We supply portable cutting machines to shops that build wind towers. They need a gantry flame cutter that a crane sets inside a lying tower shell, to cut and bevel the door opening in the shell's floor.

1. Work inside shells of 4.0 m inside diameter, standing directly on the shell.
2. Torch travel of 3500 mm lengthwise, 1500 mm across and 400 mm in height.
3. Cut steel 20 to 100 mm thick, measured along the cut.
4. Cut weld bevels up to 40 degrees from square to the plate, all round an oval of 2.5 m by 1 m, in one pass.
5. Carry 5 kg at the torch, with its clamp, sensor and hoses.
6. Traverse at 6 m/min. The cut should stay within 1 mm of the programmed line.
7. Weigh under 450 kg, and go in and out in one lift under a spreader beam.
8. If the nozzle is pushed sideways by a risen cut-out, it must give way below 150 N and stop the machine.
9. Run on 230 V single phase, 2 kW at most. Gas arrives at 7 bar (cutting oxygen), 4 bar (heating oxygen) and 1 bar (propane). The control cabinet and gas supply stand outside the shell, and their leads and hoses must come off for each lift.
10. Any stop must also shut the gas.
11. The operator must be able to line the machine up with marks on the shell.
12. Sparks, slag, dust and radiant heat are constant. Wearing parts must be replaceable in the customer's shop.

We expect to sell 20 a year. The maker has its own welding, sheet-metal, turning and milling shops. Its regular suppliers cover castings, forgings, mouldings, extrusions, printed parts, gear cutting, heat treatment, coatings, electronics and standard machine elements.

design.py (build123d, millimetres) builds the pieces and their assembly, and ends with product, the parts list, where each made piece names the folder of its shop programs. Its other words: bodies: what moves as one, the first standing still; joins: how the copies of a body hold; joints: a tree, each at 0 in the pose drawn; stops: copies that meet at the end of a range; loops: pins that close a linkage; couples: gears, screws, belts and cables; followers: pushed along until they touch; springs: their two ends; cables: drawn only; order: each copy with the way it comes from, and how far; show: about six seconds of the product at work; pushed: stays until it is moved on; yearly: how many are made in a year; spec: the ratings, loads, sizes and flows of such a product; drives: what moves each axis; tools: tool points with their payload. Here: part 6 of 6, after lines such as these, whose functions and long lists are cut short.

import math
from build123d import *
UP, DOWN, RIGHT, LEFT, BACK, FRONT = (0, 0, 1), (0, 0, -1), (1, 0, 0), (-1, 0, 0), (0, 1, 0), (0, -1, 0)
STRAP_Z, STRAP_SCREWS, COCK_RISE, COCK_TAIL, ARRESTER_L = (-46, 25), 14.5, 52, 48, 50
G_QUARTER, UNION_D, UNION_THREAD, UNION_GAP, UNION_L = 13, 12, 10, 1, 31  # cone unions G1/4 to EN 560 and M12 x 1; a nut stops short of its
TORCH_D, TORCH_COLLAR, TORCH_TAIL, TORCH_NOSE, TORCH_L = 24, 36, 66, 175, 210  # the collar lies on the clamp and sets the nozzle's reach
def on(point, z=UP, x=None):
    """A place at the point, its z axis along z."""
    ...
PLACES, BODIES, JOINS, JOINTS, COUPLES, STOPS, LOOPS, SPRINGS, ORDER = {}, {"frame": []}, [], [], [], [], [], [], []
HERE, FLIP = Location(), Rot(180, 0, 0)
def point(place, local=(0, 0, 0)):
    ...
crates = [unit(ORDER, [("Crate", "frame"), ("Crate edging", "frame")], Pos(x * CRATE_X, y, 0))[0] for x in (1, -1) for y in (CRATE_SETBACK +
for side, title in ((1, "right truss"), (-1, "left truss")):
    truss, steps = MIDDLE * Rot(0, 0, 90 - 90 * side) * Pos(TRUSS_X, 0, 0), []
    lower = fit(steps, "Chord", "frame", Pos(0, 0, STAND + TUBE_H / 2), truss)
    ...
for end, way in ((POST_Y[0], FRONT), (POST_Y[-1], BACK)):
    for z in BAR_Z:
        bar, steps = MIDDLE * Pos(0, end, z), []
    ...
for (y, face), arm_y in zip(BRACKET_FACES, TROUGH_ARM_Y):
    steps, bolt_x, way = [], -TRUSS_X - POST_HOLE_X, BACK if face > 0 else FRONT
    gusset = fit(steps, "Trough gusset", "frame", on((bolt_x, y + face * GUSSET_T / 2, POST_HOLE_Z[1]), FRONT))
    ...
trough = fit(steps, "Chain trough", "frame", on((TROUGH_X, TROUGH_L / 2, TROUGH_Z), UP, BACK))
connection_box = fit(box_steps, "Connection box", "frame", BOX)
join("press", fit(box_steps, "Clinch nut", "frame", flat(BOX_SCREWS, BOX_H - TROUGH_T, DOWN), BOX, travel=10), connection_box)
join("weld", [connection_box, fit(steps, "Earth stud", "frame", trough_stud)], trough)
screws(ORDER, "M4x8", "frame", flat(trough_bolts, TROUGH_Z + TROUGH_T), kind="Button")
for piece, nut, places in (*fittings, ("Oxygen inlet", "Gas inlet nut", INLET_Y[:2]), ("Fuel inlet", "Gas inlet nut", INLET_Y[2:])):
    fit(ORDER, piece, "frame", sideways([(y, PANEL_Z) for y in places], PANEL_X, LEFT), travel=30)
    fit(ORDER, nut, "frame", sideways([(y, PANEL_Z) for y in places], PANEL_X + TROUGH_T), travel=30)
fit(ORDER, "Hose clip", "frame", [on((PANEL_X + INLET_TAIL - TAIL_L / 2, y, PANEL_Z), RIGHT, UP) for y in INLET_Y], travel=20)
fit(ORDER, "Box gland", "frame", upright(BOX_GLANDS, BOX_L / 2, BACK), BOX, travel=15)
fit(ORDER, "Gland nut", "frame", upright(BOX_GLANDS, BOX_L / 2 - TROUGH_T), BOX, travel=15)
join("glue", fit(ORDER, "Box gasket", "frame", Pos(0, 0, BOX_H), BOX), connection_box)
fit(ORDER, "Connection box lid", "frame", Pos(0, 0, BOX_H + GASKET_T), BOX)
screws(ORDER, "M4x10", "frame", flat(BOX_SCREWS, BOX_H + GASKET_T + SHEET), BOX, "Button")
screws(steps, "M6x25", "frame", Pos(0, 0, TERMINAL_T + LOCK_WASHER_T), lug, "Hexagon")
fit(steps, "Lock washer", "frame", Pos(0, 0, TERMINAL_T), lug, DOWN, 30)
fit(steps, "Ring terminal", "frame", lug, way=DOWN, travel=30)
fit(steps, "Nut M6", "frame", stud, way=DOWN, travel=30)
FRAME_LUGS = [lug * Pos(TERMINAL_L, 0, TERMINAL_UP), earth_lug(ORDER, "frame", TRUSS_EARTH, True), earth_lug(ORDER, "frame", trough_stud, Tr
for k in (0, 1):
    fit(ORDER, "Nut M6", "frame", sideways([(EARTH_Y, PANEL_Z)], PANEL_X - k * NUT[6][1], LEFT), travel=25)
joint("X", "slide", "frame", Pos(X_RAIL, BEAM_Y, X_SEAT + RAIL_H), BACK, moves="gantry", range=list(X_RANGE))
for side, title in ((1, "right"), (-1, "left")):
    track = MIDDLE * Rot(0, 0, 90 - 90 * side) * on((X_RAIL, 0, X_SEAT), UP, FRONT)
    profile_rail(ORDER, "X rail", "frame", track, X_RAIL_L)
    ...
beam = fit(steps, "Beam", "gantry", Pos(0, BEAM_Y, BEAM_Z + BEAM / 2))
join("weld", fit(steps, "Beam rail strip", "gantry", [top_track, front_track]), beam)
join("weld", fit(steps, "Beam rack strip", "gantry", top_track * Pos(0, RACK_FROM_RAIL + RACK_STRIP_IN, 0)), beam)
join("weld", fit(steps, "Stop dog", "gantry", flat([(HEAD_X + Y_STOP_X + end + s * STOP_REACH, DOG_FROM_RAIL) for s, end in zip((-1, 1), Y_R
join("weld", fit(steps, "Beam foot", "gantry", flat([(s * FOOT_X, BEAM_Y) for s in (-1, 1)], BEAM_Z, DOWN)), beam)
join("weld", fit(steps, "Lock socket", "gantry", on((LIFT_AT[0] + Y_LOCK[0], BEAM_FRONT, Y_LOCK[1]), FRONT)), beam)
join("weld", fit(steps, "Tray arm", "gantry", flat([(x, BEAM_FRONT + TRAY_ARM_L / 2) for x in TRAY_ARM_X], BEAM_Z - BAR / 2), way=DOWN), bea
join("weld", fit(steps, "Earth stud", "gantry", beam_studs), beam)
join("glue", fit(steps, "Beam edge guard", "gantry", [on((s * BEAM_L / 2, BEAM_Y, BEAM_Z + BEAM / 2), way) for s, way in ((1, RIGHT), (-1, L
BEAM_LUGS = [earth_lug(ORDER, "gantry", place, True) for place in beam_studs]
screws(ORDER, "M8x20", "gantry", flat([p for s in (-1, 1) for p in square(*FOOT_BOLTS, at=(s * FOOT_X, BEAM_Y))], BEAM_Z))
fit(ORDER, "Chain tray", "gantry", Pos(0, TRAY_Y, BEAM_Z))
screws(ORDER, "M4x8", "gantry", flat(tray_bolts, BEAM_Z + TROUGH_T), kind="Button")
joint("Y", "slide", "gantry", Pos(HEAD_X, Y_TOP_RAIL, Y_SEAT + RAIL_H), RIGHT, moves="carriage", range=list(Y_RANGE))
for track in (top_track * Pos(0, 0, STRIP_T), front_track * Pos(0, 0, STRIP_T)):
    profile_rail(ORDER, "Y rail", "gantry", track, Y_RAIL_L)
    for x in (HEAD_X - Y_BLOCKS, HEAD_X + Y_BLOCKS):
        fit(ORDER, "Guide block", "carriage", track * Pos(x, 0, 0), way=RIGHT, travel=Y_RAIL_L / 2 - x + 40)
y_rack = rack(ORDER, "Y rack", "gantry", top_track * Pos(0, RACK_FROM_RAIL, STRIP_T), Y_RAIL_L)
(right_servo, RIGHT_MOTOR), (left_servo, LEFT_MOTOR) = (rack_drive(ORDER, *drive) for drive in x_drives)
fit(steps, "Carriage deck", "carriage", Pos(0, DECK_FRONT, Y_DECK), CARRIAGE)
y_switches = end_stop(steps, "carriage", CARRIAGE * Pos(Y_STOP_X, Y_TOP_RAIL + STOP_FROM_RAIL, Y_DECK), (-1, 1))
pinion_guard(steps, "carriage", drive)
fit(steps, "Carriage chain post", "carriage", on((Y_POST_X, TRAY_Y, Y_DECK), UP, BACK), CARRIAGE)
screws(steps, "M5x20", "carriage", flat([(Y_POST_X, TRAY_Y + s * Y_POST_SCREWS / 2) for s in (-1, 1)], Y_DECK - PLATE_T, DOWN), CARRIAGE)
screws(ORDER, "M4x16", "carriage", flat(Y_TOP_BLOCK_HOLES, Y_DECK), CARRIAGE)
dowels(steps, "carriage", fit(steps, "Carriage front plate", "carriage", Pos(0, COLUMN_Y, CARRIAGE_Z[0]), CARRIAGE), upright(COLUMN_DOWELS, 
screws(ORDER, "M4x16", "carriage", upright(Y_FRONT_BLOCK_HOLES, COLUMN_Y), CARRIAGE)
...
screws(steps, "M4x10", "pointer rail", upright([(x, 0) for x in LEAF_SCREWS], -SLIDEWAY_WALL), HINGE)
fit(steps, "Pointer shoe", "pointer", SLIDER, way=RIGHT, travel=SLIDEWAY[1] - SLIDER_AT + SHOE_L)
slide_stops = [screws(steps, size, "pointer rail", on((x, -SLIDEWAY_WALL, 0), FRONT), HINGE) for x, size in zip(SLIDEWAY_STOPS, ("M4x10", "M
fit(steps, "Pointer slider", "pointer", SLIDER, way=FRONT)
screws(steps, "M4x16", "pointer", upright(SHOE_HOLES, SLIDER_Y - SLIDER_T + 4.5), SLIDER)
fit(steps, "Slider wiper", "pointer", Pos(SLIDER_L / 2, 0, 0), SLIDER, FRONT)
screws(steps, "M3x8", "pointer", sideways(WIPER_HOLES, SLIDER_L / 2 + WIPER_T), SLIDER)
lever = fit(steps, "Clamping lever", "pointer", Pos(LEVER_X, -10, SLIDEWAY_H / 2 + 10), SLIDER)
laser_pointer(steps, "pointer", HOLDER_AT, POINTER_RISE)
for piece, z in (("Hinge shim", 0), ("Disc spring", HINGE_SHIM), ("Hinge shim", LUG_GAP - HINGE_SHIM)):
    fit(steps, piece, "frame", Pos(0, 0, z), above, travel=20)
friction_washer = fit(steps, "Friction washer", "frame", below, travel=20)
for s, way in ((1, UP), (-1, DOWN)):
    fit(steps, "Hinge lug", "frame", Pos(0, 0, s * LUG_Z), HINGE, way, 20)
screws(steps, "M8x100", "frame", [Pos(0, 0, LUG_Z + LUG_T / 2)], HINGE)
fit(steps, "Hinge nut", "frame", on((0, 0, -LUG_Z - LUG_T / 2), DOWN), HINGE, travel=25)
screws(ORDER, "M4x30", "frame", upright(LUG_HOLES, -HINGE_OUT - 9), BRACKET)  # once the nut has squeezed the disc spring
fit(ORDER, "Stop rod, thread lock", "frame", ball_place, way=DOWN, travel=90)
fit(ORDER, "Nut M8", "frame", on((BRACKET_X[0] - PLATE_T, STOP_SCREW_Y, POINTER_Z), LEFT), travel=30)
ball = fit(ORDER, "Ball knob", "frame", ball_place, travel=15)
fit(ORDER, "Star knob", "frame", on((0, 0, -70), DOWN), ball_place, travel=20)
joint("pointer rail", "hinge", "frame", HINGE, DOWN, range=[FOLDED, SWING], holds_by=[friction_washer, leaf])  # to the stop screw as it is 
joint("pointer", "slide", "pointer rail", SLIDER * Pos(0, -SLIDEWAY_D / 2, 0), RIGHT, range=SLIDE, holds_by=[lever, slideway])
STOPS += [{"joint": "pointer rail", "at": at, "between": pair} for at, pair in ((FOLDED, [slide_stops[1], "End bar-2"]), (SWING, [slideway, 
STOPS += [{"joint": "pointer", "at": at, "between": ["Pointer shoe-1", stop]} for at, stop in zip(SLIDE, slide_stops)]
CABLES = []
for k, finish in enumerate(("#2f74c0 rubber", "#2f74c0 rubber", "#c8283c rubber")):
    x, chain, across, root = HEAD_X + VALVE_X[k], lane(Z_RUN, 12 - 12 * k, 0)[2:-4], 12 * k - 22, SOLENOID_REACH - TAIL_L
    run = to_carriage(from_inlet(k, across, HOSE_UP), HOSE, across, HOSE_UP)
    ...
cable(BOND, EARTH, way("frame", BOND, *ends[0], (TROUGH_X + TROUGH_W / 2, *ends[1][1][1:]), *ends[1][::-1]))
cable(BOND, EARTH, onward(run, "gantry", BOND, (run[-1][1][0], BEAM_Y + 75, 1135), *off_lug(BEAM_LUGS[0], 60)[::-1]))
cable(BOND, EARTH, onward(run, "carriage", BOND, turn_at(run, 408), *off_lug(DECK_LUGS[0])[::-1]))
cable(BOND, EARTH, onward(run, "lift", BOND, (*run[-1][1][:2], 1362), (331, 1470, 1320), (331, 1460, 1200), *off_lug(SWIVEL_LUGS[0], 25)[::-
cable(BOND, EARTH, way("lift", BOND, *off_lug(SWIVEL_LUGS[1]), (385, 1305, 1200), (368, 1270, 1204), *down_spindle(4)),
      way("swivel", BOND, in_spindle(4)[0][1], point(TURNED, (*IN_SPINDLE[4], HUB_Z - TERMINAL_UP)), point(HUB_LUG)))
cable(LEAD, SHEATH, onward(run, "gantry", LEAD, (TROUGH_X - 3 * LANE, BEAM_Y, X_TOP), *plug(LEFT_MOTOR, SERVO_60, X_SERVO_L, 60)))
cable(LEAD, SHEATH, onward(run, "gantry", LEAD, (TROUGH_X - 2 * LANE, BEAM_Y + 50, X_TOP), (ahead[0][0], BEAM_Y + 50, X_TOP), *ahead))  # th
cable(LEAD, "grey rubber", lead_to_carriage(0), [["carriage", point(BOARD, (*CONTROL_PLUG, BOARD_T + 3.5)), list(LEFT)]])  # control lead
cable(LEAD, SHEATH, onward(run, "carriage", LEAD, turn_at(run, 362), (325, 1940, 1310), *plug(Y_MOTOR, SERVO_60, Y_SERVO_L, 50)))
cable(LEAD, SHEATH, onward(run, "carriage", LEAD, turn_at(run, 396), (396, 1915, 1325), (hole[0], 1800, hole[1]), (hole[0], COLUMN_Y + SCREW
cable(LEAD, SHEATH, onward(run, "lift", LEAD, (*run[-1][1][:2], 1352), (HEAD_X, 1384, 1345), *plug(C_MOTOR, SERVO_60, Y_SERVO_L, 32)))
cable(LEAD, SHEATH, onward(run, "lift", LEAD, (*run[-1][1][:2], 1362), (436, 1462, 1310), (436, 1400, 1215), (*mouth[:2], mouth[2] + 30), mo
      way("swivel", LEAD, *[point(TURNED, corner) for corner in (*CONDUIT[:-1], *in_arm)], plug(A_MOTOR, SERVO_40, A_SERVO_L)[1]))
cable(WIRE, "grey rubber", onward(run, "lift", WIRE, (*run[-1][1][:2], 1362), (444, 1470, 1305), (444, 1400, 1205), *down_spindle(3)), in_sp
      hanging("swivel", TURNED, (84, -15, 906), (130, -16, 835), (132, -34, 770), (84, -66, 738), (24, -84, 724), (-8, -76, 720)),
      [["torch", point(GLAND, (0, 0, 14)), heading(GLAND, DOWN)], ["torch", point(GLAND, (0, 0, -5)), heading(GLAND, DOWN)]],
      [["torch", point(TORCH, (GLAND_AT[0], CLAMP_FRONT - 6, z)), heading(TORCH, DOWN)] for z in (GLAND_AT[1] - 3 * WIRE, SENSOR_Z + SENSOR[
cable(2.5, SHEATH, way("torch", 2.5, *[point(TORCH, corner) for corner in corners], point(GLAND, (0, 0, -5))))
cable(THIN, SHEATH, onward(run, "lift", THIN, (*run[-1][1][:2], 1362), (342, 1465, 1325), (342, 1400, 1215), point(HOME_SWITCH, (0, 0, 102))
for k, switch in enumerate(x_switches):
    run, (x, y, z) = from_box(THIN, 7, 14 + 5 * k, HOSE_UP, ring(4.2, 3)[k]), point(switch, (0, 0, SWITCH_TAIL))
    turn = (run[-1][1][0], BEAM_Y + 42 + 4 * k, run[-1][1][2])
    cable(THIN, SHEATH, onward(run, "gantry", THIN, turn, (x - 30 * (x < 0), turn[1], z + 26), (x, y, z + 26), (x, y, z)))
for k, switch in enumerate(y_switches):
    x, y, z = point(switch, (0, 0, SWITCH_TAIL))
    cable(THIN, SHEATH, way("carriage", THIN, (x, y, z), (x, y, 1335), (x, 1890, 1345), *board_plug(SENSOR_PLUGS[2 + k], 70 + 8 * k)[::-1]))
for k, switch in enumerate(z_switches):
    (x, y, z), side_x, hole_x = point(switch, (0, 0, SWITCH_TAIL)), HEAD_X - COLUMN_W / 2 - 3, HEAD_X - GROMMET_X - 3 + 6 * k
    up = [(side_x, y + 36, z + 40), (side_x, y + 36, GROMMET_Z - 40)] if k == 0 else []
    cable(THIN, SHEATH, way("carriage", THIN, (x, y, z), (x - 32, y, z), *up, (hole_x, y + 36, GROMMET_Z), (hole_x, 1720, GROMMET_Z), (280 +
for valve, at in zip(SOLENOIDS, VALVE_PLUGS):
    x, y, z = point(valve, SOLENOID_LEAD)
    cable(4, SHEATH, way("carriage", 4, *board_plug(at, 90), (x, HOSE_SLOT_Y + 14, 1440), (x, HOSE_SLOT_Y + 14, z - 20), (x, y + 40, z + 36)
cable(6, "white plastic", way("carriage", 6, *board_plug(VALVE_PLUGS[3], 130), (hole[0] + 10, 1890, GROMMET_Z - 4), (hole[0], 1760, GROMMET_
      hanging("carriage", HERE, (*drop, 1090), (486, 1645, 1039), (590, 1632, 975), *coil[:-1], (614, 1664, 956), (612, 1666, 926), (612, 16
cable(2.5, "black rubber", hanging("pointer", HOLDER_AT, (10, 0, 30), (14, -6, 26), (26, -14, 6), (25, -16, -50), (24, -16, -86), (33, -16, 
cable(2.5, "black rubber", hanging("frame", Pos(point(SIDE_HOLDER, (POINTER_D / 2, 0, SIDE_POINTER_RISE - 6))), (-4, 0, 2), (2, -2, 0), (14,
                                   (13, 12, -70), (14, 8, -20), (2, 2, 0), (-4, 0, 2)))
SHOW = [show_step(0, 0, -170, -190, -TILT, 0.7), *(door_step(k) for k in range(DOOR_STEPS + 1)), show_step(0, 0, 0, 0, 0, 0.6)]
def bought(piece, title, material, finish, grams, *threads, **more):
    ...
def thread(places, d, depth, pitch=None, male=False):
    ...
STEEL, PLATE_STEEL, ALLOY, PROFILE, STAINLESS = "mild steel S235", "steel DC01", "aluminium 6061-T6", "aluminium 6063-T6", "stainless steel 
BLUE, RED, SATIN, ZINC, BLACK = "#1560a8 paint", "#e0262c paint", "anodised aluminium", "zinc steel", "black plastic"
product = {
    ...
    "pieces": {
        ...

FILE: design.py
        **bought("Friction washer", "friction washer 8.2 x 16 x 3, fabric laminate", "phenolic laminate", "brown plastic", 0.6),
        **bought("Edge guard", "rubber edge guard for 1.5 mm sheet, 310 long", "rubber", "black rubber", 6),
        **bought("Earth stud", "weld stud M6 x 10, ISO 13918 PT, steel 4.8, copper plated", STEEL, "copper plated steel", 2, thread([Pos(0, 0, 10)], 6, 8, male=True)),
        **bought("Ring terminal", "insulated ring lug M6 for 6 mm2", "copper, tinned", "tin", 2),
        **bought("Lock washer", "serrated lock washer 6.4 x 11, DIN 6798 A", "spring steel", ZINC, 0.35),
        **bought("Grommet", "rubber grommet for a 20 mm hole, 20 x 15, 1.5 mm panel", "rubber", "black rubber", 1.6),
        **bought("Laser pointer", "cross-line laser pointer 19 x 108, with its own cell", "aluminium", "black paint", 70),
        **bought("Clamping lever", "adjustable clamping lever M5 x 10, lever 30 mm", "zinc", "black paint", 22, thread([HERE], 5, 10, male=True)),
        **bought("Ball knob", "ball knob 20, M8, DIN 319", "bakelite", BLACK, 5, thread([on((0, 0, -8), DOWN)], 8, 9)),
        **bought("Star knob", "star knob 30, M8 threaded bush", "PA6-GF30", BLACK, 14, thread([on((0, 0, 0), DOWN)], 8, 11)),
        **bought("Bearing shim", "shim ring 20 x 28 x 0.5, steel, DIN 988", "steel", "bright steel", 1.2),
        "Stop pin": {"bought": "ISO2338 6x16"},
        "Clinch nut": {"bought": "CLINCH M4"},
        "Stop rod, thread lock": {"bought": "ROD M8x80"},
        "Dowel": {"bought": "ISO2338 6x20"},
        "Ring pin": {"bought": "ISO2338 6x10"},
        "Seat ball": {"bought": "BALL 8"},
        "Spring seat": {"bought": "ISO7089 M6"},
        "Spring nut, thread lock": {"bought": "ISO4035 M10x1"},
        "Box gland": {"bought": "GLAND M16"},
        "Hinge nut": {"bought": "ISO7040 M8"},
    },
    "bodies": BODIES,
    "joins": JOINS,
    "joints": JOINTS,
    "stops": STOPS,
    "loops": LOOPS,

    "couples": COUPLES,
    "followers": [{"joint": "stop ring", "between": [ring_pin, stop_cam], "pushed": True}],
    "springs": SPRINGS,
    "drives": [
        {"joint": "X", "by": right_servo, "rated": 3000, "peak": 5000, "speed": 100},  # both sides together, held to 45 N m at each gearbox; the left servo drives as much as the right one named here
        {"joint": "Y", "by": y_servo, "rated": 750, "peak": 2200, "speed": 100},
        {"joint": "Z", "by": z_servo, "rated": 700, "peak": 2000, "speed": 50, "brake": True},
        {"joint": "C", "by": c_servo, "rated": 12, "peak": 18, "speed": 120},  # the drive limits the torque to what the belt bears
        {"joint": "A", "by": a_servo, "rated": 14, "peak": 38, "speed": 60},
    ],
    "tools": [{"on": torch[1], "at": point(TORCH, (0, 0, -TORCH_L)), "payload_kg": 5}],
    # The cabinet stands apart, with the controller, six servo drives, the stop button with its safety relay, and a watchdog relay. Rails:
    #   230 V mains, 9 A, through the relay's contactor to the drives: right X and left X (400 W, 2.8 A, peak 8.5 A; sockets 6 and 7),
    #     Y, C and Z (200 W, 1.6 A, peak 4.9 A; sockets 2, 3 and 5) and A (50 W, 1.1 A, peak 3.3 A; socket 4). Each lead has three phases
    #     and an earth core of 0.75 mm2, and two screened pairs for the encoder, fed 5 V, 0.2 A from its drive; the encoders count turns
    #     without power. Each socket is coded for its own drive. The cabinet has a 10 A breaker and a residual current breaker; its earth
    #     lead ends on the stud in the trough, and 6 mm2 leads bond truss, beam, carriage, lift and swivel to it. The screw seats of covers,
    #     hood and bars are masked, so that these are bonded too.
    #   24 V for the valves, 2.5 A, through two contacts of the safety relay and one of the watchdog relay, by socket 1 to the valve board. The board switches the live
    #     side of three gas valves (0.33 A each) and of the igniter lead (0.5 A) on the controller's outputs.
    #   24 V for sensors and brake, 1.5 A, always on: the Z brake (0.3 A) from the Z drive's brake output, by two more cores of its lead;
    #     the three X switches (10 mA each) by socket 8; by socket 1 and the board, with a 0 V of their own, the two Y and two Z switches,
    #     the swivel's home switch, the crash switch and the scanner (4 to 20 mA), whose signals go back by the control lead.
    #   The stop button and the crash switch drop the relay: drives and valves lose their supply, the brake sets and the gas shuts.
    #   The watchdog relay holds only while all six drives report ready and the controller pulses it; when it drops, the gas shuts.
    "cables": CABLES,
    "order": ORDER,
    "show": SHOW,
    "spec": {"grams": 355000 + 4 * 10600, "volts": 230, "watts": 2000,
             "flows": [{"of": gas, "bar": bar, "in": point(train, (0, 0, COCK_RISE + 40)), "out": point(union, (0, 0, UNION_L - 8)), "bore": 4}
                       for gas, bar, train, union in zip(("oxygen", "oxygen", "propane"), (7, 4, 1), TRAINS, ARRESTER_UNIONS)]},
}
